Subject: Hollow-shaft stepper motor for our placement heads

Hello,

We build benchtop pick-and-place and dispensing machines. The next head turns its nozzle directly, with vacuum or cables running through the middle of the motor. We need a hollow-shaft, two-phase stepper motor with 1.8° steps, 20,000 a year. It is a mid-priced product: cost matters, but a motor that loses position costs us more.

It bolts to our NEMA 23 bracket: a 38.1 mm hole for a 1.6 mm high pilot, and four M5 socket screws on a 47.14 mm square, put in from the motor's side. Our nozzle clamp takes a 12 mm shaft standing 25 mm out of the mounting face. The hose union takes 12 mm by 13 mm at the rear. The way through must be 8 mm. Heads stand at 64 mm pitch, and the body may reach 72 mm behind the bracket. The motor rides on the gantry, so please stay under 1.1 kg.

Our driver is a 48 V chopper with two H-bridges, giving 2.0 A a phase. We need 1.45 N m holding and 1.1 N m at 240 rpm. Measured cold, a phase should take no more than 4.3 V and the motor no more than 17.2 W at standstill. Four leads, at least 250 mm long, should leave from one side near the rear.

The shaft carries a 1.5 kg tool, 75 N sideways at 20 mm in front of the mounting face, and 15 N along its axis. Machines run indoors at up to 40 °C, for 20,000 hours. The windings may rise 80 K on our metal bracket. Protection is IP40.

The manufacturer is an ordinary motor factory with machining, grinding, presswork, winding, casting, moulding, sheet-metal and finishing shops. It buys from the usual suppliers of springs, powder-metal parts, rubber, extrusions, fasteners and electronics.

Regards,
Head of machine development

---

**What the tool asks of the shaft**

The bracket fixes the face, and the clamp and union fix a 12 mm tube with an 8 mm bore. The free choices are the iron, the bearings and how the body holds together.

I start with the side load. With bearing centres 8 and 57.5 mm behind the mounting face, 75 N at 20 mm in front puts 75 × 77.5 / 49.5 = 117 N on the front bearing and 42 N on the rear. The tube is weakest in the grinding undercut beside the front journal, Ø11.6 over Ø8. There the moment is 75 × 23.7 = 1,780 N mm and the section modulus is 119 mm³, so the stress is 15 MPa. Even tripled by the undercut's sharp corner, that is 45 MPa against a fatigue limit of about 240 MPa for 303 stainless. The shaft can be 303 stainless, which is chosen because it is non-magnetic: a carbon steel tube would short the rotor magnets.

Plain bushes would be cheaper, but their running clearance and wear come straight out of the air gap. I use shielded ball bearings, 15 × 28 × 7. A 12 mm bearing would carry the load too, but it would have to be pressed along the whole front end and would score the surface the clamp grips. A journal stepped up to Ø15 lets the bearing pass freely until its last 8 mm.

**Torque in a 57 mm square**

Fifty rotor teeth give a 7.2° pitch. Eight stator poles at 45° stand 6.25 pitches apart, so each is a quarter pitch off its neighbour, and that is the 1.8° step. Each pole has six teeth about 0.9 mm wide. The pole behind them is 6.5 mm wide against 5.4 mm of teeth, so the teeth saturate first. The yoke carries half a pole's flux and is 4.2 mm thick.

For the rotor I compare one long magnet set with two short ones. A 33 × 18.3 mm magnet ring has a face of 592 mm². An 8 mm core faces about 48 × 0.9 × 8 = 346 mm² of stator teeth; a 16 mm core would face 691 mm² and spread one magnet's flux over twice the area. So there are two sets, each with two 8 mm cores and a 2 mm neodymium ring between. A 2 mm collar on the shaft parts the sets and gives each a stop to be pressed against.

That settles the length: 38 mm of rotor, 1.25 mm free at each end and two 1.5 mm centring spigots make a 43.5 mm stack. I estimate 1.5 N m holding. Torque follows core length, so 28 mm of core in place of 32 would give about 1.3 N m and miss.

The cores on either side of a magnet must stand half a tooth pitch apart. A tab in each sheet's bore runs in a keyway, and the teeth sit a quarter pitch off that tab. A core that is turned over then lands half a pitch away, so one sheet shape serves all four cores.

**Copper, film and the needle**

Each pole has 48 turns of 0.5 mm wire, in six layers of eight. The mean turn is about 116 mm, so four coils take 22 m and 2.0 Ω. A moulded slot liner 0.8 mm thick would leave about 1.5 mm between neighbouring coils, and the 1.6 mm winding needle couldn't pass. Polyester film of 0.25 mm leaves 2.5 mm and a much shorter way for the heat. Glass-filled nylon end frames carry the end turns. Phase A's crossovers lie on the rear frame and phase B's on the front one. Varnish fixes the wires.

**Keeping a tenth of a millimetre of air**

The gap is 0.1 mm a side: a Ø35 honed bore and a Ø34.8 ground rotor. Each cap centres in the bore by a Ø34.97 spigot, turned in the same chucking as its bearing seat. The spigot can sit 0.015 mm off, the outer ring 0.005 and the bearing's clearance gives about 0.006. With these sizes 0.074 mm of gap remains, before tolerances and run-out, which still have to be added up.

I leave out a housing tube. It would add mass and a joint in the heat's way, while the painted stack can be the outer wall. Four M3 × 60 screws clamp it between the caps. At 0.8 N m each pulls about 0.8 / (0.2 × 0.003) = 1.3 kN, or 265 MPa in the thread, which suits class 8.8 with its yield point of 640 MPa. They enter from the front with their heads 0.6 mm below the face, and hold 8.5 mm deep in the rear cap. The corners belong to the M5 screws, so the M3 screws run through the sides, where 3.3 mm of yoke remains inside their holes. Sides 38.4 mm wide between the corner reliefs would leave a plain M5 head of Ø8.5 only 0.02 mm, which paint and casting tolerance can use up, and a knurled one of Ø8.72 would foul the body by 0.09 mm. I make the sides 37.8 mm wide. The reliefs then stand 4.67 mm from each screw's axis and clear the knurled head by 4.67 − 4.36 = 0.31 mm. Behind the corner poles the yoke is 28.6 − 24.3 = 4.3 mm thick, no thinner than the 4.2 mm at the sides.

The stack's height varies by up to 0.25 mm. A wave washer behind the rear bearing gives about 55 N over 0.4 mm of squeeze, so that error alone would shift the preload by some 34 N. A threaded ring in the pilot takes it out: it is turned in until the shim seats, backed off a tenth of a turn, which is 0.1 mm, and locked with adhesive. The 15 N axial load stays below the preload. A harder rearward push moves the shaft 0.1 mm and then meets a solid shoulder.

**Making it at 20,000 a year**

Stator and rotor sheets come from one strip of 0.5 mm M400-50A in one progressive die, held by half-sheared pegs. The last sheet of each stack has holes in their place. The caps are die-cast in A380, with 2° of draft inside and 1° outside, and turned where they locate. The frames are moulded, and the films cut on steel-rule dies. The shaft is turned, drilled from both ends, knurled and ground between centres. Bearings, magnets, wire, washers and screws are bought.

The leads are soldered to a curved board staked on the rear frame, laced to it so that a pull spares the solder, and led out through a rubber grommet trapped between cap and stack.

Assembly is upright over a mandrel in the shaft's bore: rear cap, film, washer and shim, wound stator, rotor, front cap, screws, ring. The rotor goes in unmagnetised, since a live one would snap against the bore. One pulse magnetises both rings in the closed motor. Last, silicone sealant is pressed into the grommet's hole round the leads. Service in the field means changing the motor.

**Against the request**

- NEMA 23 pilot and bolt square, both shaft ends and the 8 mm way: met, with Ø38.1 × 1.6, 47.14, Ø12 standing out 25 and 13 mm, and a Ø8 bore. Room for the M5 heads: met on paper, plain or knurled, and to be tried on a painted motor. A screw can sit 0.1 mm off in its Ø5.2 hole, which leaves a knurled head 0.31 − 0.1 = 0.21 mm for paint and casting tolerance. The screws go in without washers, as one of Ø10 would foul the reliefs.
- 64 mm pitch: met, 57 mm across, if the lead side is turned out of the row; over the grommet it is 58 mm, and 6 mm is little room to bend the leads. Body 72 mm: met, 65 mm. Mass 1.1 kg: met, about 970 g.
- 1.8° step, two phases and 2.0 A: met by the tooth layout and winding.
- 1.45 N m holding: to be tested; the estimate has only about 3% in hand, which neodymium magnets lose in some 30 K of warming. Longer cores or a stronger magnet grade must be worked out before release.
- 1.1 N m at 240 rpm: to be tested. I expect about 46 V across a phase, which nearly uses up the 48 V. Winding heat and the driver's own drop belong in that sum; if it passes 48 V, the winding must change.
- 4.3 V and 17.2 W cold: met, about 4.1 V and 16 W with leads and crossovers; wire 0.005 mm undersize adds only 2%.
- 80 K rise: to be tested; I expect under 70 K on the bracket. Surroundings of 40 °C: met if that test confirms the rise, as 40 + 80 = 120 °C and the class B film takes 130 °C.
- 1.5 kg tool, 75 N and 15 N: met, with 45 MPa at the shaft's notch against 240 MPa, and 15 N against 55 N of preload.
- 20,000 hours: met for bearing fatigue, since about 200 N of equivalent load is small against a rating near 4.3 kN: (4,300 / 200)³ gives 9,900 million turns, and 20,000 hours even at 1,000 rpm take 1,200 million. Grease life when hot is to be tested.
- Leads: met, four of 310 mm from one side at the rear.
- IP40: met. Four Ø1.3 leads don't fill the grommet's Ø4 hole, and a 1 mm probe could pass beside them, so sealant fills the rest. In front, a ring bored Ø14 would leave a 1 mm gap round the shaft and let a probe in as far as the bearing's shield. The ring is bored Ø13, which leaves (13 − 12) / 2 = 0.5 mm, and its two Ø1.5 spanner holes are blind. The rear cap's hole is Ø13 as well.
- Price: not costed; shop times and suppliers' prices have yet to be gathered.

With the current off, only the small detent torque holds the tool. No brake was asked for, and none is in the model. This stays open: the buyer must say whether the tool may turn when power fails; if not, the motor needs a brake.

design.py (build123d, millimetres) builds the pieces and their assembly, and ends with product, the parts list, where each made piece names the folder of its shop programs. Its other words: bodies: what moves as one, the first standing still; joins: how the copies of a body hold; joints: a tree, each at 0 in the pose drawn; flexible: thin and springy; cables: drawn only; order: each copy with the way it comes from, and how far; show: about six seconds of the product at work; stands: false if it is held, hung or bolted down; mounted: what a wall, door or bench holds; set: formed after fitting; in_place: wound, tied or threaded where it sits; yearly: how many are made in a year; spec: the ratings, loads, sizes and flows of such a product; drives: what moves each axis; tools: tool points with their payload.

FILE: design.py
"""NEMA 23 hollow-shaft hybrid stepper motor: 1.8 deg, 2 phases, 2.0 A, 1.45 N m, 65 mm body.

Pieces are built about Z, the shaft's axis, with +Y toward the leads. Stations (..._AT) count from the flange face to the rear.
"""

from math import cos, pi, radians, sin, tan

from build123d import *


# Ratings
PHASE_AMPS = 2
PHASE_OHMS = 2.15
HOLDING_TORQUE = 1.45

# Frame
FRAME = 57
BODY_LENGTH = 65
LOBE = 37.8  # width of each side between the corner reliefs, which clear a knurled M5 head by 0.3
LOBE_R = 2
RELIEF_R = 4.6
OUTER_DRAFT = 1
INNER_DRAFT = 2
CAST_STOCK = 0.4  # on turned faces
CAST_EDGE = 0.7  # round the flange face, before facing
CAST_FILLET = 1
LEAD_IN = 0.3

# Mounting face to NEMA 23 (ICS 16)
BOLT_SQUARE = 47.14
BOLT_HOLE = 5.2
BOLT_SINK = 6
PILOT_D = 38.1
PILOT_HEIGHT = 1.6
PILOT_EDGE = 0.2
PILOT_RELIEF_WIDTH = 1.5
PILOT_RELIEF_DEPTH = 0.3
PILOT_RELIEF_CLEAR = 0.05  # off the pilot, so that the grooving tool can't mark it
MOUTH_D = 29.8
FLANGE = 4.8
FLANGE_R = 3.5

# Tie screws, ISO 7045 M3 x 60, tightened to 0.8 N m
TIE_PITCH = (51, 32)
TIE_D, TIE_THREAD = 3, 0.5
TIE_LENGTH = 60
TIE_HOLE = 3.4
TIE_HEAD_D = 5.6
TIE_HEAD_HEIGHT = 2.4
POCKET_WIDTH = 6.6
POCKET_DEPTH = 3
POCKET_R = 1
SPOT_FACE_D, SPOT_FACE_STOCK = 6.4, 0.2  # bare, flat metal under the head wherever the shank floats

# Laminations: silicon steel to EN 10106, insulated by a C-4 phosphate coat
SHEET_STEEL = "electrical steel M400-50A"
SHEET = 0.5
# The die gauges the strip and adds or drops a sheet, so a stack comes within 0.25 of its height whatever the strip's thickness
STACK = 43.5
CORE = 8
STATOR_SHEETS, CORE_SHEETS = round(STACK / SHEET), round(CORE / SHEET)
PEG_D = 2  # half-sheared interlocks, which hold a stack until it is clamped or pressed on
PEG_HEIGHT, PEG_GRIP = 0.25, 0.02
STATOR_PEG_PITCH = TIE_PITCH[::-1]  # in the two sides without screws
ROTOR_PEG_CIRCLE, ROTOR_PEGS = 25.5, 4

# Stations of the fixed link
FRONT_CAP = 11
STACK_END_AT = FRONT_CAP + STACK
STACK_MIDDLE_AT = FRONT_CAP + STACK / 2
REAR_CAP = BODY_LENGTH - STACK_END_AT

# Magnetic circuit: 50 teeth and 8 poles give 200 steps a turn
POLES = 8
POLE_ANGLE = 360 / POLES
POLE_TEETH = 6
POLE_WIDTH = 6.5
ROTOR_TEETH = 50
TOOTH_ANGLE = 360 / ROTOR_TEETH
TOOTH_WIDTH = 0.9
TOOTH_DEPTH = 0.9
STATOR_BORE = 35
AIR_GAP = 0.1
ROTOR_D = STATOR_BORE - 2 * AIR_GAP
SHOE_ROOT = 19.4  # from the axis, along the pole
SHOE_TIP = 19.3  # from the axis, along the slot
SLOT_FLOOR = 24.3  # from the axis, along the pole
SLOT_MOUTH = 2  # bare iron, for a winding needle of 1.6
SLOT_R = 0.5
MAGNET_D = 33
MAGNET_BORE = 18.3
MAGNET_THICKNESS = 2
MAGNET_EDGE = 0.2

# Inside of the caps
ROOM_FLATS = 52.8
ROOM_R = 2
FRONT_ROOM_DEPTH = 7
REAR_ROOM_DEPTH = 8.6
SPIGOT_D = STATOR_BORE - 0.03
SPIGOT_LENGTH = 1.5
SPIGOT_CLEAR = 0.3  # the boss's shoulder stays off the stator teeth
BOSS_D = 36
REAR_HOLE = 13
REAR_MOUTH_D, REAR_MOUTH_DEPTH = 14, 0.8
BOLT_CORE = 4.6

# Ball bearing 6902-2Z/C3 (ISO 15) and its preload
BEARING_BORE = 15
BEARING_D = 28
BEARING_WIDTH = 7
INNER_RING_D = 19.2
SHIELD_BORE = 19.6
SHIELD_D = 24.4
SHIELD_RECESS = 0.3
BALL_D, BALL_CIRCLE, BALL_PLAY = 3.2, 21.5, 0.05
SEAT_D = BEARING_D + 0.01  # H7, the outer rings slide
SHIM_D, SHIM_BORE, SHIM_THICKNESS = 27.85, 20, 0.5  # DIN 988 20 x 28, at the middle of its tolerance
WAVE_D, WAVE_BORE, WAVE_STRIP, WAVES = 26, 20, 0.4, 3
WAVE_FREE, WAVE_FITTED = 1.4, 1  # about 55 N of preload
WAVE_RECESS_D = 26.4
END_PLAY = 0.1  # a push beyond the preload seats the shim on a shoulder; the front ring is turned in solid and backed off by this

# Stations of the turning link
# The bearings stand on the shaft's shoulders, so the cores' heights don't move them
SHOULDER_SPAN = 42.5
SHOULDERS_AT = (STACK_MIDDLE_AT - SHOULDER_SPAN / 2, STACK_MIDDLE_AT + SHOULDER_SPAN / 2)
BEARINGS_AT = (SHOULDERS_AT[0] - BEARING_WIDTH, SHOULDERS_AT[1])
# A set of core, magnet and core is pressed up to each side of the shaft's collar, whose width parts the two sets' flux
COLLAR_D, COLLAR_WIDTH = 20, 2
COLLAR_AT = (STACK_MIDDLE_AT - COLLAR_WIDTH / 2, STACK_MIDDLE_AT + COLLAR_WIDTH / 2)
ROTOR_SET = 2 * CORE + MAGNET_THICKNESS  # each ends 1.25 short of its cap's spigot; the three stacks' errors take 0.8 at most
SETS_AT = (COLLAR_AT[0] - ROTOR_SET, COLLAR_AT[1])
MAGNETS_AT = tuple(start + CORE for start in SETS_AT)
SHIM_AT = BEARINGS_AT[1] + BEARING_WIDTH
WAVE_AT = SHIM_AT + SHIM_THICKNESS
REAR_SEAT_DEPTH = WAVE_AT + END_PLAY - STACK_END_AT
WAVE_RECESS_DEPTH = WAVE_AT + WAVE_FITTED - STACK_END_AT

# Shaft
SHAFT_D = 12
SHAFT_BORE = 8
SHAFT_FRONT = 25
SHAFT_REAR = 13
SHAFT_CHAMFER = 0.4
BORE_CHAMFER = 0.2
JOURNAL_D = BEARING_BORE + 0.005  # k5: of the C3 clearance of 18 um on average, 12 are left cold and 8 hot
JOURNAL_PAST = 0.8  # beyond each bearing
JOURNALS_AT = (BEARINGS_AT[0] - JOURNAL_PAST, SHIM_AT + JOURNAL_PAST)
CORE_BORE = 18
KNURL_D = CORE_BORE + 0.09  # over the ground crests of a straight knurl, which is drawn plain
CORE_LEAD_D, CORE_LEAD_LENGTH = 17.9, 1.2  # a core finds the keyway here before the knurl bites
UNDERCUT_WIDTH, UNDERCUT_DEPTH = 0.8, 0.2  # run-out for the grinding wheel

# A tab in each rotor sheet's bore runs in the shaft's keyway
KEYWAY_WIDTH, KEYWAY_FLOOR = 3, 7.8  # the floor is measured from the axis
TAB_WIDTH, TAB_TIP, TAB_R = KEYWAY_WIDTH - 0.04, KEYWAY_FLOOR + 0.2, 0.25  # the play is 0.14 deg each way
TOOTH_SHIFT = TOOTH_ANGLE / 4  # off the tab, so a core that is turned over stands half a tooth from one that isn't

# Front ring, thread M28 x 1
RING_THREAD, RING_PITCH = 28, 1
THREAD_ALLOWANCE = 0.06  # off the ring and onto the cap, for 6g in 6H
RING_AT = -1
RING_LENGTH = BEARINGS_AT[0] - RING_AT
RING_BORE = 13  # 0.5 round the shaft keeps a 1 mm probe out
RING_CHAMFER = 0.7
RING_WEB = 2.3
RING_RECESS_D = 24.6  # the ring bears on the outer ring only
PIN_HOLE, PIN_DEPTH = 1.5, 1.5  # blind, within the web
PIN_CIRCLE = 22
RING_TURN = -35
THREAD_RELIEF_D, THREAD_RELIEF_WIDTH = 28.6, 1.2
THREAD_RELIEF_AT = 3.6

# Slot liners of class B polyester film, which lie on the iron
LINER = 0.25
LINER_CUFF = 0.55  # beyond each end of the stack
LINER_SHORT = 0.2  # of the slot's mouth, out of the needle's way

# Insulators: end frames that carry the end turns and shut the liners in; heights are above the stack
MOULD_DRAFT = 0.5
INSULATOR_PLAY = 0.04
FOOT_HEIGHT = 0.7  # room for the liners' cuffs
SADDLE, SADDLE_R = 1.5, 0.75
WALL_HEIGHT = 5.1
WALL_FLATS, WALL_R = 51.5, 1.5
RIM_FLATS = 49.6  # inside the rim, which stands between the crossovers and the cap
INSULATOR_BORE = 37.2
POST_D = 1.6
POST_CIRCLE = 2 * (SLOT_FLOOR - LINER - INSULATOR_PLAY - POST_D / 2) / cos(radians(POLE_ANGLE / 2))
POST_HEIGHT = 6.5
POST_BELOW = 3  # each post goes on into the corner of its slot, and locates the frame
LEAD_GAP = 12  # in the rear rim, for the leads and the grommet's lip
STUD_D = 1.2
STUD_HEAD_D, STUD_HEAD_HEIGHT = 2, 0.5

# Coils: 6 layers of 8 turns, wound tight on the liners and varnished
# A phase has 2.03 ohms and the motor holds 1.5 N m; the copper is 0.6 K/W from the iron, and rises under 70 K on a metal bracket
WIRE_D = 0.5
WIRE_PITCH = 0.545  # over the enamel
LAYERS = 6
LAYER_TURNS = 8
COIL_BUILD = LAYERS * WIRE_PITCH  # leaves 2.5 between neighbours for the needle
COIL_DEPTH = LAYER_TURNS * WIRE_PITCH
COIL_RADIUS = (SHOE_ROOT + SLOT_FLOOR) / 2
COIL_EYE = (STACK + 2 * SADDLE, POLE_WIDTH + 2 * LINER)
PHASE_POLES = {"A": (6, 4, 2, 0), "B": (1, 7, 5, 3)}  # in the order of winding; pole 0 lies under the leads
CROSSOVER_ENDS = {"A": (STACK_END_AT, 1), "B": (FRONT_CAP, -1)}  # the stack's face and the way out: each phase has an insulator to itself

# Junction board and film
BOARD_THICKNESS = 0.8
BOARD_FLATS = 51
BOARD_TOP = 24.6  # clears the grommet's lip
BOARD_BORE = 38
BOARD_ARC = (10, 215)
BOARD_R = 1
STUD_HOLE = 1.3
STUD_ANGLES = [(k + 0.5) * POLE_ANGLE for k in range(5)]
COIL_PAD_CIRCLE = 44.6
WINDING_ENDS = {"A+": (0, -1), "A-": (6, 1), "B+": (3, -1), "B-": (1, -1)}  # pole, and the side of it where the pad lies
COIL_PAD_HOLE = 0.85
LEAD_PADS = {"A+": (5.5, 21.4), "A-": (1.7, 20.8), "B+": (-1.7, 20.8), "B-": (-5.5, 21.4)}
LEAD_PAD_HOLE = 1.15
LACING_D, LACING_HOLE = 0.3, 0.8
LACING_SPAN, LACING_Y = 10, 23.3
FILM_THICKNESS = 0.25
FILM_FLATS = 50
FILM_BORE = 39

# Grommet and leads
GROMMET_TOP = (13, 10)
GROMMET_TOP_HEIGHT = 1
GROMMET_R = 1
GROMMET_HOLE = 4
GROMMET_HOLE_BELOW, GROMMET_HOLE_BELOW_AT = 6.2, 5.3
GROMMET_LIP_WIDTH, GROMMET_LIP, GROMMET_LIP_AT = 11, 1.1, 25.1
GROMMET_SQUEEZE = 0.5  # on each side of the neck
NOTCH_WIDTH, NOTCH_DEPTH = 8.5, 8.1
LEAD_D = 1.3
LEAD_LENGTH = 310
LEAD_BOW_R = 35
# Colour; x in the row under the board; (x, y, station) in the grommet's mouth and above it; x at the free end
LEAD_WAYS = {
    "A+": ("#c8325a plastic", 2.2, (1.2, 29.5, 59.3), (2.2, 37, 58.8), (3.5, 44, 58.8), (3.9, 51, 58.8), 4),
    "A-": ("#c8325a plastic", 0.66, (0.66, 29.5, 60.55), (2.3, 37, 60.6), (3.4, 44, 60.6), (3.5, 51, 60.6), 2),
    "B+": ("#2f9655 plastic", -0.66, (-0.66, 29.5, 60.55), (-1, 37, 60.6), (-1, 44, 60.6), (-1, 51, 60.6), -1),
    "B-": ("#2f9655 plastic", -2.2, (-1.2, 29.5, 59.3), (-0.1, 37, 58.6), (0.2, 44, 58.6), (-1.2, 51, 58.6), -3),
}


def slope(degrees):
    return tan(radians(degrees))


def polar(radius, degrees):
    return radius * cos(radians(degrees)), radius * sin(radians(degrees))


def turned(point, degrees):
    """The point turned about the axis."""
    place = Vector(*point).rotate(Axis.Z, degrees)
    return place.X, place.Y


def half_section(points):
    """A closed profile of (radius, z), ready to revolve."""
    with BuildSketch(Plane.XZ) as section:
        Polygon(*points, align=None)
    return section.sketch


def octagon(flats, corner_r=0):
    with BuildSketch() as outline:
        RegularPolygon(flats / 2, POLES, major_radius=False, rotation=POLE_ANGLE / 2)
        if corner_r:
            fillet(outline.vertices(), corner_r)
    return outline.sketch


def frame_outline():
    """The square with relieved corners that the stack and both caps share."""
    with BuildSketch() as outline:
        Rectangle(FRAME, LOBE)
        Rectangle(LOBE, FRAME)
        corners = outline.vertices().group_by(lambda v: Vector(v).length)
        fillet(corners[0], RELIEF_R)
        fillet(outline.vertices().group_by(lambda v: Vector(v).length)[-1], LOBE_R)
    return outline.sketch


def cap_body(parting, end):
    """The frame's outline, drafted from a cap's parting to its other end."""
    with BuildPart() as body:
        with BuildSketch(Plane.XY.offset(parting)):
            add(frame_outline())
        extrude(amount=end - parting)
        draft(body.faces().sort_by(Axis.Z)[1:-1], Plane.XY.offset(parting), OUTER_DRAFT)
    return body.part


def boss_outline(face, length, way):
    """A cap's bearing boss, from its end to a length behind the stack face at z = face; the cap lies the given way from there."""
    tip, foot = face - way * SPIGOT_LENGTH, face + way * length
    return half_section([(0, tip), (BOSS_D / 2, tip), (BOSS_D / 2 + abs(foot - tip) * slope(INNER_DRAFT), foot), (0, foot)])


def cap_room(face, depth, way):
    """The ring-shaped room for the end turns, between a cap's wall and its bearing boss."""
    with BuildPart() as room:
        with BuildSketch(Plane.XY.offset(face - way * CAST_STOCK)):
            add(octagon(ROOM_FLATS, ROOM_R))
        extrude(amount=way * (depth + CAST_STOCK), taper=INNER_DRAFT)
        revolve(boss_outline(face, depth, way), Axis.Z, mode=Mode.SUBTRACT)
        fillet(room.faces().sort_by(Axis.Z)[-1 if way > 0 else 0].edges(), CAST_FILLET)
    return room.part


def spigot_cut(face, way):
    """What the lathe takes off a cap's stack side: rim face, centring spigot and the seat's lead-in."""
    tip, clear, spigot, seat = face - way * SPIGOT_LENGTH, face + way * SPIGOT_CLEAR, SPIGOT_D / 2, SEAT_D / 2
    return half_section([
        (0, tip - way), (0, tip + way * LEAD_IN), (seat, tip + way * LEAD_IN), (seat + LEAD_IN, tip),
        (spigot - LEAD_IN, tip), (spigot, tip + way * LEAD_IN), (spigot, clear), (BOSS_D / 2 + 1, clear),
        (BOSS_D / 2 + 1, face), (FRAME, face), (FRAME, tip - way)])


def pocket_outlines(width):
    """Round each tie screw, and open to the side."""
    with BuildSketch() as outlines:
        with GridLocations(TIE_PITCH[0] + width, TIE_PITCH[1], 2, 2):
            SlotCenterToCenter(width, width)
    return outlines.sketch


def front_cap_casting():
    """The front cap as it leaves the die; the parting is the flange's back."""
    face, rim = -CAST_STOCK, FRONT_CAP + CAST_STOCK
    with BuildPart() as pockets:
        with BuildSketch(Plane.XY.offset(POCKET_DEPTH - SPOT_FACE_STOCK)):
            add(pocket_outlines(POCKET_WIDTH))
        extrude(amount=face - POCKET_DEPTH - 1, taper=-INNER_DRAFT)
        fillet(pockets.edges().group_by(Axis.Z)[-1], CAST_FILLET / 2)
    with BuildPart() as casting:
        with BuildSketch(Plane.XY.offset(FLANGE)):
            RectangleRounded(FRAME, FRAME, FLANGE_R)
        extrude(amount=face - FLANGE, taper=OUTER_DRAFT)
        # Screw pockets, open to the sides
        add(pockets.part, mode=Mode.SUBTRACT)
        mouths = [e for e in casting.edges() if 0 < e.center().Z < POCKET_DEPTH / 2 and abs(e.center().X) > FRAME / 2 - 0.5]
        fillet(mouths, POCKET_R)
        chamfer(casting.faces().sort_by(Axis.Z)[0].edges(), CAST_EDGE)
        # Body
        add(cap_body(FLANGE, rim))
        add(cap_room(FRONT_CAP, FRONT_ROOM_DEPTH, -1), mode=Mode.SUBTRACT)
        revolve(boss_outline(FRONT_CAP, -CAST_STOCK, -1), Axis.Z)
        # Pilot
        pilot = PILOT_D / 2 + CAST_STOCK
        revolve(half_section([(0, -PILOT_HEIGHT), (pilot, -PILOT_HEIGHT), (pilot + 0.1, face), (0, face)]), Axis.Z)
        # Cored bore and holes
        seat, thread, tip = SEAT_D / 2 - CAST_STOCK, (RING_THREAD - RING_PITCH) / 2 - CAST_STOCK, FRONT_CAP + SPIGOT_LENGTH
        revolve(half_section([
            (0, -PILOT_HEIGHT), (thread, -PILOT_HEIGHT), (thread - (FLANGE + PILOT_HEIGHT) * slope(INNER_DRAFT), FLANGE),
            (seat - (tip - FLANGE) * slope(INNER_DRAFT), FLANGE), (seat, tip), (0, tip)]), Axis.Z, mode=Mode.SUBTRACT)
        with BuildSketch(Plane.XY.offset(face)):
            with GridLocations(BOLT_SQUARE, BOLT_SQUARE, 2, 2):
                Circle(BOLT_CORE / 2)
        extrude(amount=FLANGE - face, taper=INNER_DRAFT, mode=Mode.SUBTRACT)
    return casting.part


def make_front_cap():
    pilot, top, thread, seat = PILOT_D / 2, -PILOT_HEIGHT, RING_THREAD / 2, SEAT_D / 2
    groove, relief_end = pilot + PILOT_RELIEF_CLEAR, THREAD_RELIEF_AT + THREAD_RELIEF_WIDTH
    with BuildPart() as cap:
        add(front_cap_casting())
        revolve(spigot_cut(FRONT_CAP, -1), Axis.Z, mode=Mode.SUBTRACT)
        # Flange face, pilot and the relief at its foot
        revolve(half_section([
            (pilot - PILOT_EDGE - 1, top - 1), (pilot, top + PILOT_EDGE), (pilot, 0), (groove, 0), (groove, PILOT_RELIEF_DEPTH),
            (groove + PILOT_RELIEF_WIDTH, PILOT_RELIEF_DEPTH), (groove + PILOT_RELIEF_WIDTH, 0), (FRAME, 0), (FRAME, top - 1)]),
            Axis.Z, mode=Mode.SUBTRACT)
        # Mouth, thread for the front ring, its relief and the bearing seat
        revolve(half_section([
            (0, top), (MOUTH_D / 2, top), (thread, top + MOUTH_D / 2 - thread), (thread, THREAD_RELIEF_AT),
            (THREAD_RELIEF_D / 2, THREAD_RELIEF_AT), (THREAD_RELIEF_D / 2, relief_end), (seat, relief_end),
            (seat, FRONT_CAP + SPIGOT_LENGTH), (0, FRONT_CAP + SPIGOT_LENGTH)]), Axis.Z, mode=Mode.SUBTRACT)
        with Locations(Plane.XY.reverse()), GridLocations(BOLT_SQUARE, BOLT_SQUARE, 2, 2):
            CounterSinkHole(BOLT_HOLE / 2, BOLT_SINK / 2, FLANGE, counter_sink_angle=90)
        extrude(pocket_outlines(SPOT_FACE_D), amount=POCKET_DEPTH, dir=(0, 0, 1), mode=Mode.SUBTRACT)
        with GridLocations(*TIE_PITCH, 2, 2):
            Hole(TIE_HOLE / 2)
    return cap.part


def notch_outline(lead=0, wider=0):
    """The grommet's notch seen from above: it opens to the stack at z = 0, or lead before it."""
    side, taper = NOTCH_WIDTH / 2 + wider, slope(INNER_DRAFT)
    with BuildSketch(Plane.XZ) as outline:
        Polygon((-side - lead * taper, -lead), (side + lead * taper, -lead),
                (side - NOTCH_DEPTH * taper, NOTCH_DEPTH), (NOTCH_DEPTH * taper - side, NOTCH_DEPTH), align=None)
        fillet(outline.vertices().group_by(Axis.Y)[-1], CAST_FILLET)
    return outline.sketch


def rear_cap_outside():
    with BuildPart() as outside:
        add(cap_body(-CAST_STOCK, REAR_CAP))
        fillet(outside.faces().sort_by(Axis.Z)[-1].edges(), CAST_FILLET / 2)
        with BuildSketch(Plane.XY.offset(REAR_CAP)):
            Circle(REAR_MOUTH_D / 2)
        extrude(amount=-REAR_MOUTH_DEPTH, taper=45, mode=Mode.SUBTRACT)
    return outside.part


def rear_cap_casting():
    """The rear cap as it leaves the die; z = 0 is its face on the stack, and the parting is the rim."""
    with BuildPart() as casting:
        add(rear_cap_outside())
        add(cap_room(0, REAR_ROOM_DEPTH, 1), mode=Mode.SUBTRACT)
        revolve(boss_outline(0, -CAST_STOCK, 1), Axis.Z)
        with Locations((0, FRAME / 2 + 1)):
            notch = add(notch_outline(lead=1), mode=Mode.PRIVATE)
        extrude(notch.faces(), amount=FRAME / 2 + 1 - SLOT_FLOOR, dir=(0, -1, 0), mode=Mode.SUBTRACT)
        # Cored seat and shaft hole
        seat, hole, tip, floor = SEAT_D / 2 - CAST_STOCK, REAR_HOLE / 2 - CAST_STOCK, -SPIGOT_LENGTH, WAVE_RECESS_DEPTH - CAST_STOCK
        recess, shoulder = WAVE_RECESS_D / 2 - CAST_STOCK, REAR_SEAT_DEPTH - CAST_STOCK
        revolve(half_section([
            (0, tip), (seat, tip), (seat - (shoulder - tip) * slope(INNER_DRAFT), shoulder), (recess, floor), (hole, floor),
            (hole - (REAR_CAP - floor) * slope(INNER_DRAFT), REAR_CAP), (0, REAR_CAP)]), Axis.Z, mode=Mode.SUBTRACT)
        fillet(casting.edges().filter_by(GeomType.CIRCLE).filter_by_position(Axis.Z, floor - 0.01, floor + 0.01).sort_by(SortBy.RADIUS)[-1], CAST_FILLET)
    return casting.part


def make_rear_cap():
    seat, recess, hole = SEAT_D / 2, WAVE_RECESS_D / 2, REAR_HOLE / 2
    with BuildPart() as cap:
        add(rear_cap_casting())
        revolve(spigot_cut(0, 1), Axis.Z, mode=Mode.SUBTRACT)
        # Bearing seat, stop shoulder, the wave washer's recess and the shaft's hole
        revolve(half_section([
            (0, -SPIGOT_LENGTH), (seat, -SPIGOT_LENGTH), (seat, REAR_SEAT_DEPTH), (recess, REAR_SEAT_DEPTH), (recess, WAVE_RECESS_DEPTH),
            (hole + LEAD_IN, WAVE_RECESS_DEPTH), (hole, WAVE_RECESS_DEPTH + LEAD_IN), (hole, REAR_CAP), (0, REAR_CAP)]), Axis.Z, mode=Mode.SUBTRACT)
        # Tapped M3
        with Locations(Plane.XY.reverse()), GridLocations(*TIE_PITCH, 2, 2):
            CounterSinkHole(TIE_D / 2, TIE_HOLE / 2, REAR_CAP, counter_sink_angle=90)
    return cap.part


def slot_side():
    """One side of a winding slot that lies along +X: shoe tip, shoe root, floor and corner."""
    half = POLE_ANGLE / 2
    return [(SHOE_TIP, -SLOT_MOUTH / 2), turned((SHOE_ROOT, POLE_WIDTH / 2), -half), turned((SLOT_FLOOR, POLE_WIDTH / 2), -half), (SLOT_FLOOR / cos(radians(half)), 0)]


def slot_corners():
    side = slot_side()
    return side + [(x, -y) for x, y in side[-2::-1]]


def slot_outline(corner_r=SLOT_R):
    with BuildSketch() as outline:
        Polygon(*slot_corners(), align=None)
        if corner_r:
            fillet(outline.vertices().sort_by_distance((0, 0, 0))[2:], corner_r)
    return outline.sketch


def stator_gap_angles():
    """Middles of the gaps between each pole's teeth."""
    return [pole * POLE_ANGLE + (gap - (POLE_TEETH - 2) / 2) * TOOTH_ANGLE for pole in range(POLES) for gap in range(POLE_TEETH - 1)]


def tooth_gap(start, end):
    """Corners of the gap between two parallel-sided teeth, along +X from one radius to another."""
    half = TOOTH_ANGLE / 2
    side = [turned((r, TOOTH_WIDTH / 2), -half) for r in sorted((start, end))]
    return side + [(x, -y) for x, y in reversed(side)]


def stator_sheet():
    with BuildSketch() as slot:
        add(slot_outline())
        with Locations((SHOE_TIP, 0)):
            Rectangle(SHOE_TIP / 2, SLOT_MOUTH, align=(Align.MAX, Align.CENTER))
    with BuildSketch() as sheet:
        add(frame_outline())
        Circle(STATOR_BORE / 2, mode=Mode.SUBTRACT)
        with PolarLocations(0, POLES, POLE_ANGLE / 2):
            add(slot.sketch, mode=Mode.SUBTRACT)
        with Locations([Rot(Z=angle) for angle in stator_gap_angles()]):
            Polygon(*tooth_gap(STATOR_BORE / 2 - TOOTH_DEPTH, STATOR_BORE / 2 + TOOTH_DEPTH), align=None, mode=Mode.SUBTRACT)
        with GridLocations(*TIE_PITCH, 2, 2):
            Circle(TIE_HOLE / 2, mode=Mode.SUBTRACT)
    return sheet.sketch


def rotor_gap_angles():
    return [TOOTH_SHIFT + k * TOOTH_ANGLE for k in range(ROTOR_TEETH)]


def rotor_sheet():
    with BuildSketch() as tab:
        with Locations((0, TAB_TIP)):
            Rectangle(TAB_WIDTH, CORE_BORE / 2 + 1 - TAB_TIP, align=(Align.CENTER, Align.MIN))
        fillet(tab.vertices().group_by(Axis.Y)[0], TAB_R)
    with BuildSketch() as sheet:
        Circle(ROTOR_D / 2)
        with Locations([Rot(Z=angle) for angle in rotor_gap_angles()]):
            Polygon(*tooth_gap(ROTOR_D / 2 - TOOTH_DEPTH, ROTOR_D / 2 + TOOTH_DEPTH), align=None, mode=Mode.SUBTRACT)
        Circle(CORE_BORE / 2, mode=Mode.SUBTRACT)
        add(tab.sketch)
    return sheet.sketch


def stator_pegs():
    return GridLocations(*STATOR_PEG_PITCH, 2, 2)


def rotor_pegs():
    return PolarLocations(ROTOR_PEG_CIRCLE / 2, ROTOR_PEGS)


def lamination(sheet, pegs, last=False):
    """A sheet whose pegs press into the pits of the next; the last of a stack has holes in their place."""
    with BuildPart() as piece:
        extrude(sheet, amount=SHEET, dir=(0, 0, 1))
        with BuildSketch():
            with pegs():
                Circle(PEG_D / 2)
        extrude(amount=SHEET if last else PEG_HEIGHT, mode=Mode.SUBTRACT)
        if not last:
            with BuildSketch(Plane.XY.offset(SHEET)):
                with pegs():
                    Circle((PEG_D + PEG_GRIP) / 2)
            extrude(amount=PEG_HEIGHT)
    return piece.part


def make_stator_lamination():
    return lamination(stator_sheet(), stator_pegs)


def make_stator_end_lamination():
    return lamination(stator_sheet(), stator_pegs, last=True)


def make_rotor_lamination():
    return lamination(rotor_sheet(), rotor_pegs)


def make_rotor_end_lamination():
    return lamination(rotor_sheet(), rotor_pegs, last=True)


def shaft_profile():
    """(radius, station) of the shaft's outside: from each end over journal, lead and knurled seat to the collar."""
    end, journal, lead, knurl = SHAFT_D / 2, JOURNAL_D / 2, CORE_LEAD_D / 2, KNURL_D / 2

    def undercut(radius, shoulder, way):
        return [(radius, shoulder - way * UNDERCUT_WIDTH), (radius - UNDERCUT_DEPTH, shoulder - way * UNDERCUT_WIDTH), (radius - UNDERCUT_DEPTH, shoulder)]

    def half(tip, step, shoulder, collar, way):
        return [
            (end - SHAFT_CHAMFER, tip), (end, tip + way * SHAFT_CHAMFER), *undercut(end, step, way),
            (journal - LEAD_IN, step), (journal, step + way * LEAD_IN), *undercut(journal, shoulder, way),
            (lead - LEAD_IN, shoulder), (lead, shoulder + way * LEAD_IN), (lead, shoulder + way * CORE_LEAD_LENGTH),
            (knurl, shoulder + way * (CORE_LEAD_LENGTH + LEAD_IN)), (knurl, collar), (COLLAR_D / 2, collar)]

    front = half(-SHAFT_FRONT, JOURNALS_AT[0], SHOULDERS_AT[0], COLLAR_AT[0], 1)
    rear = half(BODY_LENGTH + SHAFT_REAR, JOURNALS_AT[1], SHOULDERS_AT[1], COLLAR_AT[1], -1)
    return front + rear[::-1]


def make_shaft():
    bore, front, rear = SHAFT_BORE / 2, -SHAFT_FRONT, BODY_LENGTH + SHAFT_REAR
    inside = [(bore + BORE_CHAMFER, rear), (bore, rear - BORE_CHAMFER), (bore, front + BORE_CHAMFER), (bore + BORE_CHAMFER, front)]
    with BuildPart() as shaft:
        revolve(half_section(shaft_profile() + inside), Axis.Z)
        # Keyway, open at both shoulders
        with BuildSketch(Plane.XY.offset(SHOULDERS_AT[0])):
            with Locations((0, KEYWAY_FLOOR)):
                Rectangle(KEYWAY_WIDTH, COLLAR_D / 2, align=(Align.CENTER, Align.MIN))
        extrude(amount=SHOULDER_SPAN, mode=Mode.SUBTRACT)
    return shaft.part


def make_front_ring():
    with BuildPart() as ring:
        with BuildSketch():
            Circle(RING_THREAD / 2)
        extrude(amount=RING_LENGTH)
        chamfer(ring.edges().filter_by(GeomType.CIRCLE), RING_CHAMFER)
        with Locations((0, 0, RING_LENGTH)):
            CounterBoreHole(RING_BORE / 2, RING_RECESS_D / 2, RING_LENGTH - RING_WEB)
        # For the pin spanner
        with BuildSketch():
            with PolarLocations(PIN_CIRCLE / 2, 2, 90):
                Circle(PIN_HOLE / 2)
        extrude(amount=PIN_DEPTH, mode=Mode.SUBTRACT)
    return ring.part


def liner_corners():
    """The slot's corners, with the two ends drawn back from its mouth."""
    tip, root, *rest = slot_corners()
    end = Vector(tip) + (Vector(root) - Vector(tip)).normalized() * LINER_SHORT
    return [(end.X, end.Y), root, *rest[:-1], (end.X, -end.Y)]


def make_slot_liner():
    """For the slot along +X; z = 0 is the stack's front face."""
    # A moulded liner is 0.8 thick at least and holds the heat in, so the liners are of film
    with BuildPart() as liner:
        with BuildSketch(Plane.XY.offset(-LINER_CUFF)):
            with BuildLine():
                FilletPolyline(*liner_corners(), radius=SLOT_R)
                offset(amount=LINER, side=Side.LEFT)
            make_face()
        extrude(amount=STACK + 2 * LINER_CUFF, dir=(0, 0, 1))
    return liner.part


def flange_outline():
    """A coil's inner flange, on the pole along +X: it covers the shoe and the liners' ends."""
    tip = turned((SHOE_TIP + LINER, -SLOT_MOUTH / 2 - LINER_SHORT), POLE_ANGLE / 2)
    in_bore = turned((STATOR_BORE / 2, -SLOT_MOUTH / 2 - LINER_SHORT), POLE_ANGLE / 2)
    side = [(SHOE_ROOT + LINER, COIL_EYE[1] / 2), tip, in_bore]
    with BuildSketch() as outline:
        Polygon(*side, *[(x, -y) for x, y in reversed(side)], align=None)
        Circle(INSULATOR_BORE / 2, mode=Mode.SUBTRACT)
    return outline.sketch


def insulator_moulding():
    """A foot, a saddle and a flange for each coil, the outer wall and its rim, and a post in each corner; z = 0 lies on the stack."""
    frame, rise = Plane.XY.offset(FOOT_HEIGHT), WALL_HEIGHT - FOOT_HEIGHT
    span = SLOT_FLOOR - SHOE_ROOT + 2 * LINER
    with BuildPart() as pole_end:
        with BuildSketch(frame):
            add(flange_outline())
        extrude(amount=rise, taper=MOULD_DRAFT)
        with BuildSketch(Plane.YZ.offset(COIL_RADIUS)) as saddle:
            with Locations((0, FOOT_HEIGHT)):
                Rectangle(COIL_EYE[1], SADDLE - FOOT_HEIGHT, align=(Align.CENTER, Align.MIN))
            fillet(saddle.vertices().group_by(Axis.Y)[-1], SADDLE_R)
            # The foot stands on the iron, between two liners
            Rectangle(POLE_WIDTH - 2 * INSULATOR_PLAY, FOOT_HEIGHT, align=(Align.CENTER, Align.MIN))
        extrude(amount=span / 2, both=True)
    with BuildPart() as insulator:
        with BuildSketch(frame):
            add(octagon(WALL_FLATS, WALL_R))
        extrude(amount=POST_HEIGHT - FOOT_HEIGHT, taper=MOULD_DRAFT)
        # The shelf inside the rim, on which the crossovers lie; below it the wall is flush with the liners
        with BuildSketch(Plane.XY.offset(WALL_HEIGHT)):
            add(octagon(RIM_FLATS, WALL_R / 2))
        extrude(amount=POST_HEIGHT - WALL_HEIGHT, mode=Mode.SUBTRACT)
        with BuildSketch(frame):
            add(octagon(2 * (SLOT_FLOOR - LINER)))
        extrude(amount=rise, taper=-MOULD_DRAFT, mode=Mode.SUBTRACT)
        with PolarLocations(0, POLES):
            add(pole_end.part)
        # Posts, each tied to the wall by a rib
        with BuildSketch(frame):
            with PolarLocations(POST_CIRCLE / 2, POLES, POLE_ANGLE / 2):
                Rectangle(POST_D, POST_D, align=(Align.MIN, Align.CENTER))
        extrude(amount=rise)
        with BuildSketch(Plane.XY.offset(-POST_BELOW)):
            with PolarLocations(POST_CIRCLE / 2, POLES, POLE_ANGLE / 2):
                Circle(POST_D / 2)
        extrude(amount=POST_BELOW + POST_HEIGHT)
        chamfer(insulator.edges().group_by(Axis.Z)[0], LEAD_IN)
    return insulator.part


def rear_insulator_moulding(studs):
    """With the leads' way out, and the studs for the board."""
    with BuildPart() as insulator:
        add(insulator_moulding())
        with Locations((0, GROMMET_LIP_AT, 0), (0, SLOT_FLOOR, WALL_HEIGHT)):
            Box(LEAD_GAP, FRAME, POST_HEIGHT, align=(Align.CENTER, Align.MIN, Align.MIN), mode=Mode.SUBTRACT)
        with BuildSketch(Plane.XY.offset(POST_HEIGHT)):
            with Locations(stud_places()):
                Circle(STUD_D / 2)
        extrude(amount=studs)
    return insulator.part


def stud_places():
    return [polar(POST_CIRCLE / 2, angle) for angle in STUD_ANGLES]


def pole_angle(pole):
    return 90 + pole * POLE_ANGLE


def coil_pads():
    return {name: polar(COIL_PAD_CIRCLE / 2, pole_angle(pole + side / 2)) for name, (pole, side) in WINDING_ENDS.items()}


def lacing_holes():
    return [(side * LACING_SPAN / 2, LACING_Y) for side in (-1, 1)]


def make_front_insulator():
    return insulator_moulding()


def make_rear_insulator():
    with BuildPart() as insulator:
        add(rear_insulator_moulding(studs=BOARD_THICKNESS))
        # Heads, heat-staked over the board
        with BuildSketch(Plane.XY.offset(POST_HEIGHT + BOARD_THICKNESS)):
            with Locations(stud_places()):
                Circle(STUD_HEAD_D / 2)
        extrude(amount=STUD_HEAD_HEIGHT)
    return insulator.part


def make_coil():
    """Z is the pole's axis and X runs along the stack."""
    # The turns are drawn as one plain ring, and the wire's ends and crossovers start from its surface
    with BuildPart() as coil:
        with BuildSketch():
            RectangleRounded(COIL_EYE[0] + 2 * COIL_BUILD, COIL_EYE[1] + 2 * COIL_BUILD, SADDLE_R + COIL_BUILD)
            RectangleRounded(*COIL_EYE, SADDLE_R, mode=Mode.SUBTRACT)
        extrude(amount=COIL_DEPTH / 2, both=True)
        fillet(coil.faces().filter_by(Plane.XY).edges(), WIRE_PITCH / 2)
    return coil.part


def board_outline():
    with BuildSketch() as outline:
        add(octagon(BOARD_FLATS))
        Circle(BOARD_BORE / 2, mode=Mode.SUBTRACT)
        Polygon((0, 0), polar(FRAME, BOARD_ARC[0]), (0, FRAME), (-FRAME, 0), polar(FRAME, BOARD_ARC[1]), align=None, mode=Mode.INTERSECT)
        fillet([v for v in outline.vertices() if v.Y < BOARD_BORE / 6], BOARD_R)
        with Locations((0, BOARD_TOP + BOARD_R)):
            SlotOverall(GROMMET_LIP_WIDTH + 3 * BOARD_R, 2 * BOARD_R, mode=Mode.SUBTRACT)
    return outline.sketch


def make_junction_board():
    with BuildPart() as board:
        extrude(board_outline(), amount=BOARD_THICKNESS, dir=(0, 0, 1))
        for places, hole in ((stud_places(), STUD_HOLE), (coil_pads().values(), COIL_PAD_HOLE), (LEAD_PADS.values(), LEAD_PAD_HOLE), (lacing_holes(), LACING_HOLE)):
            with Locations(*places):
                Hole(hole / 2)
    return board.part


def make_lacing():
    """In the board's coordinates: it ties the four leads to the board, so that a pull on them spares the solder."""
    # It is hitched round each lead and knotted; drawn as one plain loop
    top, bottom = BOARD_THICKNESS + LACING_D / 2, WALL_HEIGHT - POST_HEIGHT - LACING_D / 2
    with BuildSketch(Plane.XZ.offset(-LACING_Y)) as loop:
        with Locations((0, (top + bottom) / 2)):
            RectangleRounded(LACING_SPAN, top - bottom, LACING_HOLE / 2)
    with BuildPart() as lacing:
        with BuildSketch(loop.sketch.wire() ^ 0):
            Circle(LACING_D / 2)
        sweep(path=loop.sketch.wire())
    return lacing.part


def make_insulating_film():
    with BuildPart() as film:
        with BuildSketch():
            add(octagon(FILM_FLATS, ROOM_R))
            Circle(FILM_BORE / 2, mode=Mode.SUBTRACT)
        extrude(amount=FILM_THICKNESS)
    return film.part


def grommet_hole():
    """Round on top, and wider below, where the four leads spread into a row."""
    with BuildPart() as hole:
        for height, width, middle in ((FRAME / 2 + GROMMET_TOP_HEIGHT, GROMMET_HOLE, GROMMET_TOP[1] / 2), (GROMMET_LIP_AT, GROMMET_HOLE_BELOW, GROMMET_HOLE_BELOW_AT)):
            with BuildSketch(Plane.XZ.offset(-height)):
                with Locations((0, middle)):
                    Ellipse(width / 2, GROMMET_HOLE / 2)
        loft()
    return hole.part


def make_grommet():
    """In the rear cap's coordinates: a top, a neck that the notch squeezes, and a lip inside the wall."""
    top, middle = FRAME / 2, GROMMET_TOP[1] / 2
    with BuildPart() as grommet:
        with BuildSketch(Plane.XZ.offset(-top)):
            with Locations((0, middle)):
                RectangleRounded(*GROMMET_TOP, GROMMET_R)
        extrude(amount=-GROMMET_TOP_HEIGHT)
        fillet(grommet.faces().sort_by(Axis.Y)[-1].edges(), LEAD_IN)
        extrude(notch_outline(wider=GROMMET_SQUEEZE).moved(Pos(0, top)), amount=top - GROMMET_LIP_AT, dir=(0, -1, 0))
        with BuildSketch(Plane.XZ.offset(-GROMMET_LIP_AT)):
            Rectangle(GROMMET_LIP_WIDTH, NOTCH_DEPTH - CAST_FILLET, align=(Align.CENTER, Align.MIN))
        extrude(amount=-GROMMET_LIP)
        add(grommet_hole(), mode=Mode.SUBTRACT)
    return grommet.part


def plain_ring(outside, bore, length, edge=0):
    with BuildPart() as ring:
        with BuildSketch():
            Circle(outside / 2)
            Circle(bore / 2, mode=Mode.SUBTRACT)
        extrude(amount=length)
        if edge:
            chamfer(ring.edges().filter_by(GeomType.CIRCLE), edge)
    return ring.part


def make_ring_magnet():
    return plain_ring(MAGNET_D, MAGNET_BORE, MAGNET_THICKNESS, edge=MAGNET_EDGE)


def make_shim():
    return plain_ring(SHIM_D, SHIM_BORE, SHIM_THICKNESS)


def make_bearing_inner_ring():
    with BuildPart() as ring:
        add(plain_ring(INNER_RING_D, BEARING_BORE, BEARING_WIDTH))
        with Locations((0, 0, BEARING_WIDTH / 2)):
            Torus(BALL_CIRCLE / 2, BALL_D / 2 + BALL_PLAY, mode=Mode.SUBTRACT)
    return ring.part


def make_bearing_outer_ring():
    """With its shields, and the row of balls that runs in the inner ring's groove."""
    with BuildPart() as ring:
        add(plain_ring(BEARING_D, SHIELD_BORE, BEARING_WIDTH))
        with Locations((0, 0, 0), (0, 0, BEARING_WIDTH)):
            Cylinder(SHIELD_D / 2, 2 * SHIELD_RECESS, mode=Mode.SUBTRACT)
        with Locations((0, 0, BEARING_WIDTH / 2)):
            Torus(BALL_CIRCLE / 2, BALL_D / 2)
    return ring.part


def make_wave_washer():
    """Pressed to its fitted height."""
    rise = (WAVE_FITTED - WAVE_STRIP) / 2
    rims = [Edge.make_spline([(*polar(d / 2, a), rise * (1 - cos(radians(WAVES * a)))) for a in range(0, 360, 10)], periodic=True) for d in (WAVE_BORE, WAVE_D)]
    with BuildPart() as washer:
        add(Solid.extrude(Face.make_surface_from_curves(*rims), (0, 0, WAVE_STRIP)))
    return washer.part


def make_tie_screw():
    head, crown, recess, slot = TIE_HEAD_D / 2, 1.6, 1.6, 0.7
    with BuildPart() as screw:
        with BuildSketch(Plane.XZ):
            with BuildLine():
                Polyline((0, TIE_HEAD_HEIGHT), (0, -TIE_LENGTH), (TIE_D / 2 - LEAD_IN, -TIE_LENGTH), (TIE_D / 2, LEAD_IN - TIE_LENGTH), (TIE_D / 2, 0), (head, 0), (head, 1))
                RadiusArc((head, 1), (crown, TIE_HEAD_HEIGHT), -1.5)
                Line((crown, TIE_HEAD_HEIGHT), (0, TIE_HEAD_HEIGHT))
            make_face()
        revolve(axis=Axis.Z)
        # Cross recess
        for plane in (Plane.XZ, Plane.YZ):
            with BuildSketch(plane):
                Polygon((-recess, TIE_HEAD_HEIGHT), (-slot / 2, slot), (slot / 2, slot), (recess, TIE_HEAD_HEIGHT), align=None)
            extrude(amount=slot / 2, both=True, mode=Mode.SUBTRACT)
        with BuildSketch(Plane.XY.offset(TIE_HEAD_HEIGHT)):
            Rectangle(recess, recess, rotation=45)
        extrude(amount=-1.2, taper=15, mode=Mode.SUBTRACT)
    return screw.part


# The shaft lies along x, with the flange face at x = 0 and the leads upward.
MOTOR = Location(Plane(origin=(0, 0, FRAME / 2), x_dir=(0, 1, 0), z_dir=(1, 0, 0)))
FLIP = Rot(0, 180, 0)


def at(station, turn=0):
    return MOTOR * Pos(0, 0, station) * Rot(Z=turn)


def core_places():
    """Each core from its first sheet, front to rear: north, south, north, south. Its end sheet faces the magnet, so a south core is turned over."""
    return [place for start in SETS_AT for place in (at(start), at(start + ROTOR_SET) * FLIP)]


def point(x, y, station):
    return [round(v, 2) for v in (MOTOR * Pos(x, y, station)).position]

if __name__ == "__main__":
    stator_lamination, rotor_lamination, rotor_end_lamination = make_stator_lamination(), make_rotor_lamination(), make_rotor_end_lamination()
    coil, liner, film, magnet, tie_screw = make_coil(), make_slot_liner(), make_insulating_film(), make_ring_magnet(), make_tie_screw()
    inner_ring, outer_ring = make_bearing_inner_ring(), make_bearing_outer_ring()
    assembly = Compound(children=[
        at(0) * make_front_cap(),  # Front cap-1
        at(STACK_END_AT) * make_rear_cap(),  # Rear cap-1
        *[at(FRONT_CAP + k * SHEET) * stator_lamination for k in range(STATOR_SHEETS - 1)],  # Stator lamination
        at(STACK_END_AT - SHEET) * make_stator_end_lamination(),  # Stator end lamination-1
        *[at(FRONT_CAP, pole_angle(k + 0.5)) * liner for k in range(POLES)],  # Slot liner
        at(FRONT_CAP) * FLIP * make_front_insulator(),  # Front insulator-1
        at(STACK_END_AT) * make_rear_insulator(),  # Rear insulator-1
        *[at(STACK_MIDDLE_AT, pole_angle(k)) * Pos(COIL_RADIUS, 0) * Rot(0, 90, 0) * coil for k in range(POLES)],  # Coil
        at(STACK_END_AT + POST_HEIGHT) * make_junction_board(),  # Junction board-1
        at(STACK_END_AT + POST_HEIGHT) * make_lacing(),  # Lacing-1
        at(STACK_END_AT + REAR_ROOM_DEPTH - FILM_THICKNESS) * film,  # Insulating film-1
        at(FRONT_CAP - FRONT_ROOM_DEPTH) * film,  # Insulating film-2
        at(STACK_END_AT) * make_grommet(),  # Grommet-1
        at(0) * make_shaft(),  # Shaft-1
        *[core * Pos(0, 0, k * SHEET) * rotor_lamination for core in core_places() for k in range(CORE_SHEETS - 1)],  # Rotor lamination
        *[core * Pos(0, 0, CORE - SHEET) * rotor_end_lamination for core in core_places()],  # Rotor end lamination
        *[at(station) * magnet for station in MAGNETS_AT],  # Ring magnet
        *[at(station) * inner_ring for station in BEARINGS_AT],  # Bearing inner ring
        *[at(station) * outer_ring for station in BEARINGS_AT],  # Bearing outer ring
        at(SHIM_AT) * make_shim(),  # Shim-1
        at(WAVE_AT) * make_wave_washer(),  # Wave washer-1
        at(RING_AT, RING_TURN) * make_front_ring(),  # Front ring-1
        *[at(POCKET_DEPTH) * place * FLIP * tie_screw for place in GridLocations(*TIE_PITCH, 2, 2)],  # Tie screw
    ])


def copies(piece, count):
    return [f"{piece}-{k + 1}" for k in range(count)]


def chain(sheets):
    """Each sheet's pegs are pressed into the next."""
    return [[a, b, "press"] for a, b in zip(sheets, sheets[1:])]


def stacked(sheets, side):
    return [{"put": sheets[-1:]}] + [{"put": [sheet], "from": side, "travel": 5} for sheet in sheets[-2::-1]]


def wire_point(x, y, station, heading=None):
    """A point on a wire's way; its heading is given in the same order."""
    return ["stator", point(x, y, station), *([[round(heading[k], 3) for k in (2, 0, 1)]] if heading else [])]


def lead(name):
    """From its pad under the board, over the insulator's wall, up through the grommet and back down to the bench."""
    colour, in_row, mouth, *free, at_end = LEAD_WAYS[name]
    pad, under_board, up = LEAD_PADS[name], STACK_END_AT + (WALL_HEIGHT + POST_HEIGHT) / 2, (0, 1, 0)
    _, height, station = free[-1]
    bench, bow = (LEAD_D - FRAME) / 2, LEAD_BOW_R
    through = [wire_point(*pad, under_board), wire_point(in_row, GROMMET_LIP_AT, under_board, ((in_row - pad[0]) / 7.5, 1, 0)),
               wire_point(*mouth, ((mouth[0] - in_row) / 6, 1, 0)), *(wire_point(*p) for p in free),
               wire_point(at_end, height + bow / 2, station, up), wire_point(at_end, height + 1.5 * bow, station + bow, (0, 0, 1)),
               wire_point(at_end, height + bow / 2, station + 2 * bow, (0, -1, 0)), wire_point(at_end, bench + bow / 2, station + 2 * bow, (0, -1, 0)),
               wire_point(at_end, bench, station + 2.5 * bow, (0, 0, 1))]
    laid = (height - FRAME / 2) + (height - bench) + (0.5 + 1.25 * pi) * bow
    return {"d": LEAD_D, "finish": colour, "through": through + [wire_point(at_end, bench, station + 2.5 * bow + LEAD_LENGTH - laid, (0, 0, 1))]}


def crossover(phase, pole):
    """The phase wire from a coil's shoulder to that of the next but one: on the insulator's shelf, between two posts and the rim."""
    face, out = CROSSOVER_ENDS[phase]
    shoulder = polar(SADDLE_R + COIL_BUILD + WIRE_D / 2, 45)
    lane, post = WALL_HEIGHT + WIRE_D, polar(POST_CIRCLE / 2, POLE_ANGLE / 2)
    # (along the pole, across it, above the stack)
    on_coil = (COIL_RADIUS, COIL_EYE[1] / 2 - SADDLE_R + shoulder[0], SADDLE - SADDLE_R + shoulder[1])
    over_wall = (post[0], post[1] - POST_D - WIRE_D, lane)
    behind_post = (post[0] + (POST_D + WIRE_PITCH) / 2, post[1], lane)

    def place(poles_on, side, spot):
        angle, (u, v, height) = pole_angle(pole + poles_on), spot
        return wire_point(*turned((u, side * v), angle), face + out * height, (*polar(1, angle + 90), 0) if spot is behind_post else None)

    way = [(0, 1, on_coil), (0, 1, over_wall), (0, 1, behind_post), (1, -1, behind_post), (1, 1, behind_post), (2, -1, behind_post), (2, -1, over_wall), (2, -1, on_coil)]
    return {"d": WIRE_D, "finish": "copper", "through": [place(*step) for step in way]}


def winding_end(name):
    """From the side of a phase's first or last coil up through its hole in the board."""
    pole, side = WINDING_ENDS[name]
    start = turned((COIL_RADIUS, side * (COIL_EYE[1] / 2 + COIL_BUILD + WIRE_D / 2)), pole_angle(pole))
    return {"d": WIRE_D, "finish": "copper", "through": [
        wire_point(*start, STACK_END_AT, (0, 0, 1)), wire_point(*coil_pads()[name], STACK_END_AT + POST_HEIGHT, (0, 0, 1)),
        wire_point(*coil_pads()[name], STACK_END_AT + POST_HEIGHT + BOARD_THICKNESS, (0, 0, 1))]}


BLACK = "#38373c paint"
BEARING = f"ball bearing 6902-2Z/C3, {BEARING_BORE} x {BEARING_D} x {BEARING_WIDTH}"
FRONT, REAR = [-1, 0, 0], [1, 0, 0]
stator_stack = copies("Stator lamination", STATOR_SHEETS - 1) + ["Stator end lamination-1"]
rotor_sheets = copies("Rotor lamination", len(core_places()) * (CORE_SHEETS - 1))
rotor_cores = [rotor_sheets[k * (CORE_SHEETS - 1):(k + 1) * (CORE_SHEETS - 1)] + [f"Rotor end lamination-{k + 1}"] for k in range(len(core_places()))]
coils, liners = copies("Coil", POLES), copies("Slot liner", POLES)

product = {
    "name": "NEMA 23 hollow-shaft stepper motor",
    "yearly": 20000,
    "pieces": {
        "Front cap": {"folder": "front_cap", "material": "aluminium A380", "finish": "aluminium",
                      "threads": [{"male": False, "d": RING_THREAD, "pitch": RING_PITCH, "from": [0, 0, -PILOT_HEIGHT], "to": [0, 0, THREAD_RELIEF_AT]}]},
        "Rear cap": {"folder": "rear_cap", "material": "aluminium A380", "finish": BLACK},
        # The stack is painted on its outside only, and only the insulating phosphate coat lies between the sheets
        "Stator lamination": {"folder": "stator_lamination", "material": SHEET_STEEL, "finish": BLACK},
        "Stator end lamination": {"folder": "stator_end_lamination", "material": SHEET_STEEL, "finish": BLACK},
        "Slot liner": {"folder": "slot_liner", "material": "PET", "finish": "white plastic"},
        "Front insulator": {"folder": "front_insulator", "material": "PA6-GF30 V0", "finish": "white plastic"},
        "Rear insulator": {"folder": "rear_insulator", "material": "PA6-GF30 V0", "finish": "white plastic", "set": True},
        "Junction board": {"folder": "junction_board", "material": "FR4", "finish": "green plastic"},
        "Insulating film": {"folder": "insulating_film", "material": "PET", "finish": "white plastic"},
        "Grommet": {"folder": "grommet", "material": "rubber EPDM", "finish": "black rubber"},
        "Shaft": {"folder": "shaft", "material": "stainless steel 303", "finish": "stainless steel"},
        "Rotor lamination": {"folder": "rotor_lamination", "material": SHEET_STEEL, "finish": "steel"},
        "Rotor end lamination": {"folder": "rotor_end_lamination", "material": SHEET_STEEL, "finish": "steel"},
        "Front ring": {"folder": "front_ring", "material": "aluminium 6061-T6", "finish": "aluminium",
                       "threads": [{"male": True, "d": RING_THREAD, "pitch": RING_PITCH, "from": [0, 0, 0], "to": [0, 0, RING_LENGTH]}]},
        # Only the wire is bought: the maker winds it on the poles with a needle winder
        "Coil": {"bought": f"enamelled copper wire {WIRE_D} mm, class 155, {LAYERS * LAYER_TURNS} turns, {PHASE_AMPS} A 2.2 W", "material": "copper", "finish": "copper", "grams": 9.8},
        "Lacing": {"bought": f"polyester lacing cord {LACING_D} mm", "material": "PET", "finish": "white plastic"},
        "Ring magnet": {"bought": f"NdFeB ring magnet N35SH {MAGNET_D} x {MAGNET_BORE} x {MAGNET_THICKNESS}, axial, supplied unmagnetised", "finish": "nickel", "grams": 9},
        "Bearing inner ring": {"bought": BEARING, "material": "bearing steel 100Cr6", "finish": "steel"},
        "Bearing outer ring": {"bought": BEARING, "material": "bearing steel 100Cr6", "finish": "steel"},
        "Shim": {"bought": f"DIN 988 shim washer {SHIM_BORE} x {BEARING_D} x {SHIM_THICKNESS}", "material": "spring steel", "finish": "steel"},
        "Wave washer": {"bought": f"wave spring washer {WAVE_BORE} x {WAVE_D} x {WAVE_STRIP}, free height {WAVE_FREE}", "material": "spring steel", "finish": "blackened steel", "flexible": True},
        "Tie screw": {"bought": f"ISO 7045 pan head screw M{TIE_D} x {TIE_LENGTH}, cross recess, class 8.8, with locking patch", "material": "bolt steel 23MnB4", "finish": "zinc steel",
                      "threads": [{"male": True, "d": TIE_D, "pitch": TIE_THREAD, "from": [0, 0, 0], "to": [0, 0, -TIE_LENGTH]}]},
    },
    "bodies": {
        "stator": ["Front cap-1"],
        "rotor": ["Shaft-1", *sum(rotor_cores, []), *copies("Ring magnet", 2), *copies("Bearing inner ring", 2)],
    },
    "joins": [
        *chain(stator_stack),
        *[join for core in rotor_cores for join in chain(core)],
        *[[sheet, "Shaft-1", "press"] for core in rotor_cores for sheet in core],
        *[[ring, "Shaft-1", "press"] for ring in copies("Bearing inner ring", 2)],
        *[[coil, insulator, "linked"] for coil in coils for insulator in ("Front insulator-1", "Rear insulator-1")],
        *[[coil, liners[k - side], "glue"] for k, coil in enumerate(coils) for side in (0, 1)],  # impregnating varnish
        ["Rear insulator-1", "Junction board-1", "stake"],
        ["Lacing-1", "Junction board-1", "tie"],
        ["Insulating film-1", "Rear cap-1", "glue"],  # the films are self-adhesive
        ["Insulating film-2", "Front cap-1", "glue"],
        ["Front ring-1", "Front cap-1", "glue"],  # threadlocker, which a pin spanner and heat undo
    ],
    "joints": [{"name": "shaft", "type": "hinge", "on": "stator", "moves": "rotor", "at": point(0, 0, 0), "axis": FRONT}],
    # Speed is the fastest at which 48 V still gives the rated torque; lightly loaded, the motor runs on to about 1,000 rpm
    "drives": [{"joint": "shaft", "by": ["Coil-1", "Rotor lamination-1"], "rated": 1.1, "peak": HOLDING_TORQUE, "speed": 1440}],
    "tools": [{"on": "Shaft-1", "at": point(0, 0, -SHAFT_FRONT), "payload_kg": 1.5}],
    # Supply: an outside chopper driver with two H-bridges on 48 V DC holds each phase at 2.0 A (2.8 A peak); disabling it is the stop.
    # Phase A: red lead A+, J1, J5, Coil-1, -3, -5, -7, J6, J2, red-white lead A-.
    # Phase B: green-white lead B+, J3, J7, Coil-4, -6, -8, -2, J8, J4, green lead B-.
    # Successive coils of a phase are wound in opposite senses. The leads are 22 AWG UL3265, and the tracks 1.2 wide on both sides.
    # The motor has no brake, encoder, sensor or fan.
    "cables": [*map(lead, LEAD_WAYS), *map(winding_end, WINDING_ENDS), *(crossover(phase, pole) for phase, poles in PHASE_POLES.items() for pole in poles[1:])],
    "order": [
        {"group": "board", "steps": [{"put": ["Junction board-1"]}, {"put": ["Lacing-1"], "in_place": "tied"}]},  # with the leads soldered in
        {"group": "wound stator", "steps": [
            *stacked(stator_stack, FRONT),
            {"put": liners, "from": REAR, "travel": 50},
            {"put": ["Front insulator-1"], "from": FRONT, "travel": 15},
            {"put": ["Rear insulator-1"], "from": REAR, "travel": 15},
            {"put": coils[0::2], "in_place": "wound"},
            {"put": coils[1::2], "in_place": "wound"},
            # Staked on, and the winding ends soldered. Then varnish is trickled into the coils and over the crossovers, clear of the bore, and cured at 120 C.
            {"put": ["@board"], "from": REAR, "travel": 10},
            {"put": ["Grommet-1"], "from": [0, 0, 1], "travel": 10}]},  # slid down the leads
        *[{"group": f"core {k + 1}", "steps": stacked(core, (FRONT, REAR)[k % 2])} for k, core in enumerate(rotor_cores)],
        # Each core goes on with its tab in the keyway and its end sheet toward its magnet, backed by a flat ring; then the rotor is ground and cleaned.
        {"group": "rotor", "steps": [
            {"put": ["Shaft-1"]},
            {"put": ["@core 2"], "from": FRONT, "travel": 65},
            {"put": ["@core 3"], "from": REAR, "travel": 55},
            {"put": ["Ring magnet-1"], "from": FRONT, "travel": 55},
            {"put": ["Ring magnet-2"], "from": REAR, "travel": 45},
            {"put": ["@core 1"], "from": FRONT, "travel": 55},
            {"put": ["@core 4"], "from": REAR, "travel": 45},
            {"put": ["Bearing inner ring-1", "Bearing outer ring-1"], "from": FRONT, "travel": 45},
            {"put": ["Bearing inner ring-2", "Bearing outer ring-2"], "from": REAR, "travel": 35}]},
        {"group": "front cap", "steps": [{"put": ["Front cap-1"]}, {"put": ["Insulating film-2"], "from": REAR, "travel": 15}]},
        # The motor is built upright, round a ground mandrel that guides the shaft by its bore; the rotor isn't magnetic yet.
        {"put": ["Rear cap-1"]},
        {"put": ["Insulating film-1"], "from": FRONT, "travel": 15},
        {"put": ["Wave washer-1"], "from": FRONT, "travel": 15},
        {"put": ["Shim-1"], "from": FRONT, "travel": 15},
        {"put": ["@wound stator"], "from": FRONT, "travel": 20},
        {"put": ["@rotor"], "from": FRONT, "travel": 80},
        {"put": ["@front cap"], "from": FRONT, "travel": 45},
        {"put": copies("Tie screw", 4), "from": FRONT, "travel": 70},
        {"put": ["Front ring-1"], "from": FRONT, "travel": 35},
        # Then one pulse in a solenoid magnetises both magnets in the closed motor, north to the front.
        # Last, silicone sealant is pressed into the grommet's hole round the leads, 3 deep, and closes it to a 1 mm probe.
    ],
    "show": [{"move": {"shaft": 90}, "seconds": 0.8}, {"move": {"shaft": 180}, "seconds": 0.8},
             {"move": {"shaft": 900}, "seconds": 2.4, "steady": True}, {"move": {"shaft": 0}, "seconds": 2}],
    "stands": False,
    "mounted": ["Front cap-1"],
    # Volts is what a phase takes at rest; the driver chops it from 48 V
    "spec": {
        "grams": 970, "size": [SHAFT_FRONT + BODY_LENGTH + SHAFT_REAR, FRAME, FRAME + GROMMET_TOP_HEIGHT], "mates": [["Front cap-1", "NEMA 23"]],
        "volts": PHASE_AMPS * PHASE_OHMS, "watts": 2 * PHASE_AMPS ** 2 * PHASE_OHMS, "ip": 40,
        "loads": [{"on": "Shaft-1", "newtons": 75, "way": [0, 0, -1], "at": point(0, 0, -20)},
                  {"on": "Shaft-1", "newtons": 15, "way": REAR, "at": point(0, 0, -SHAFT_FRONT)},
                  {"joint": "shaft", "newton_metres": HOLDING_TORQUE}],
    },
}
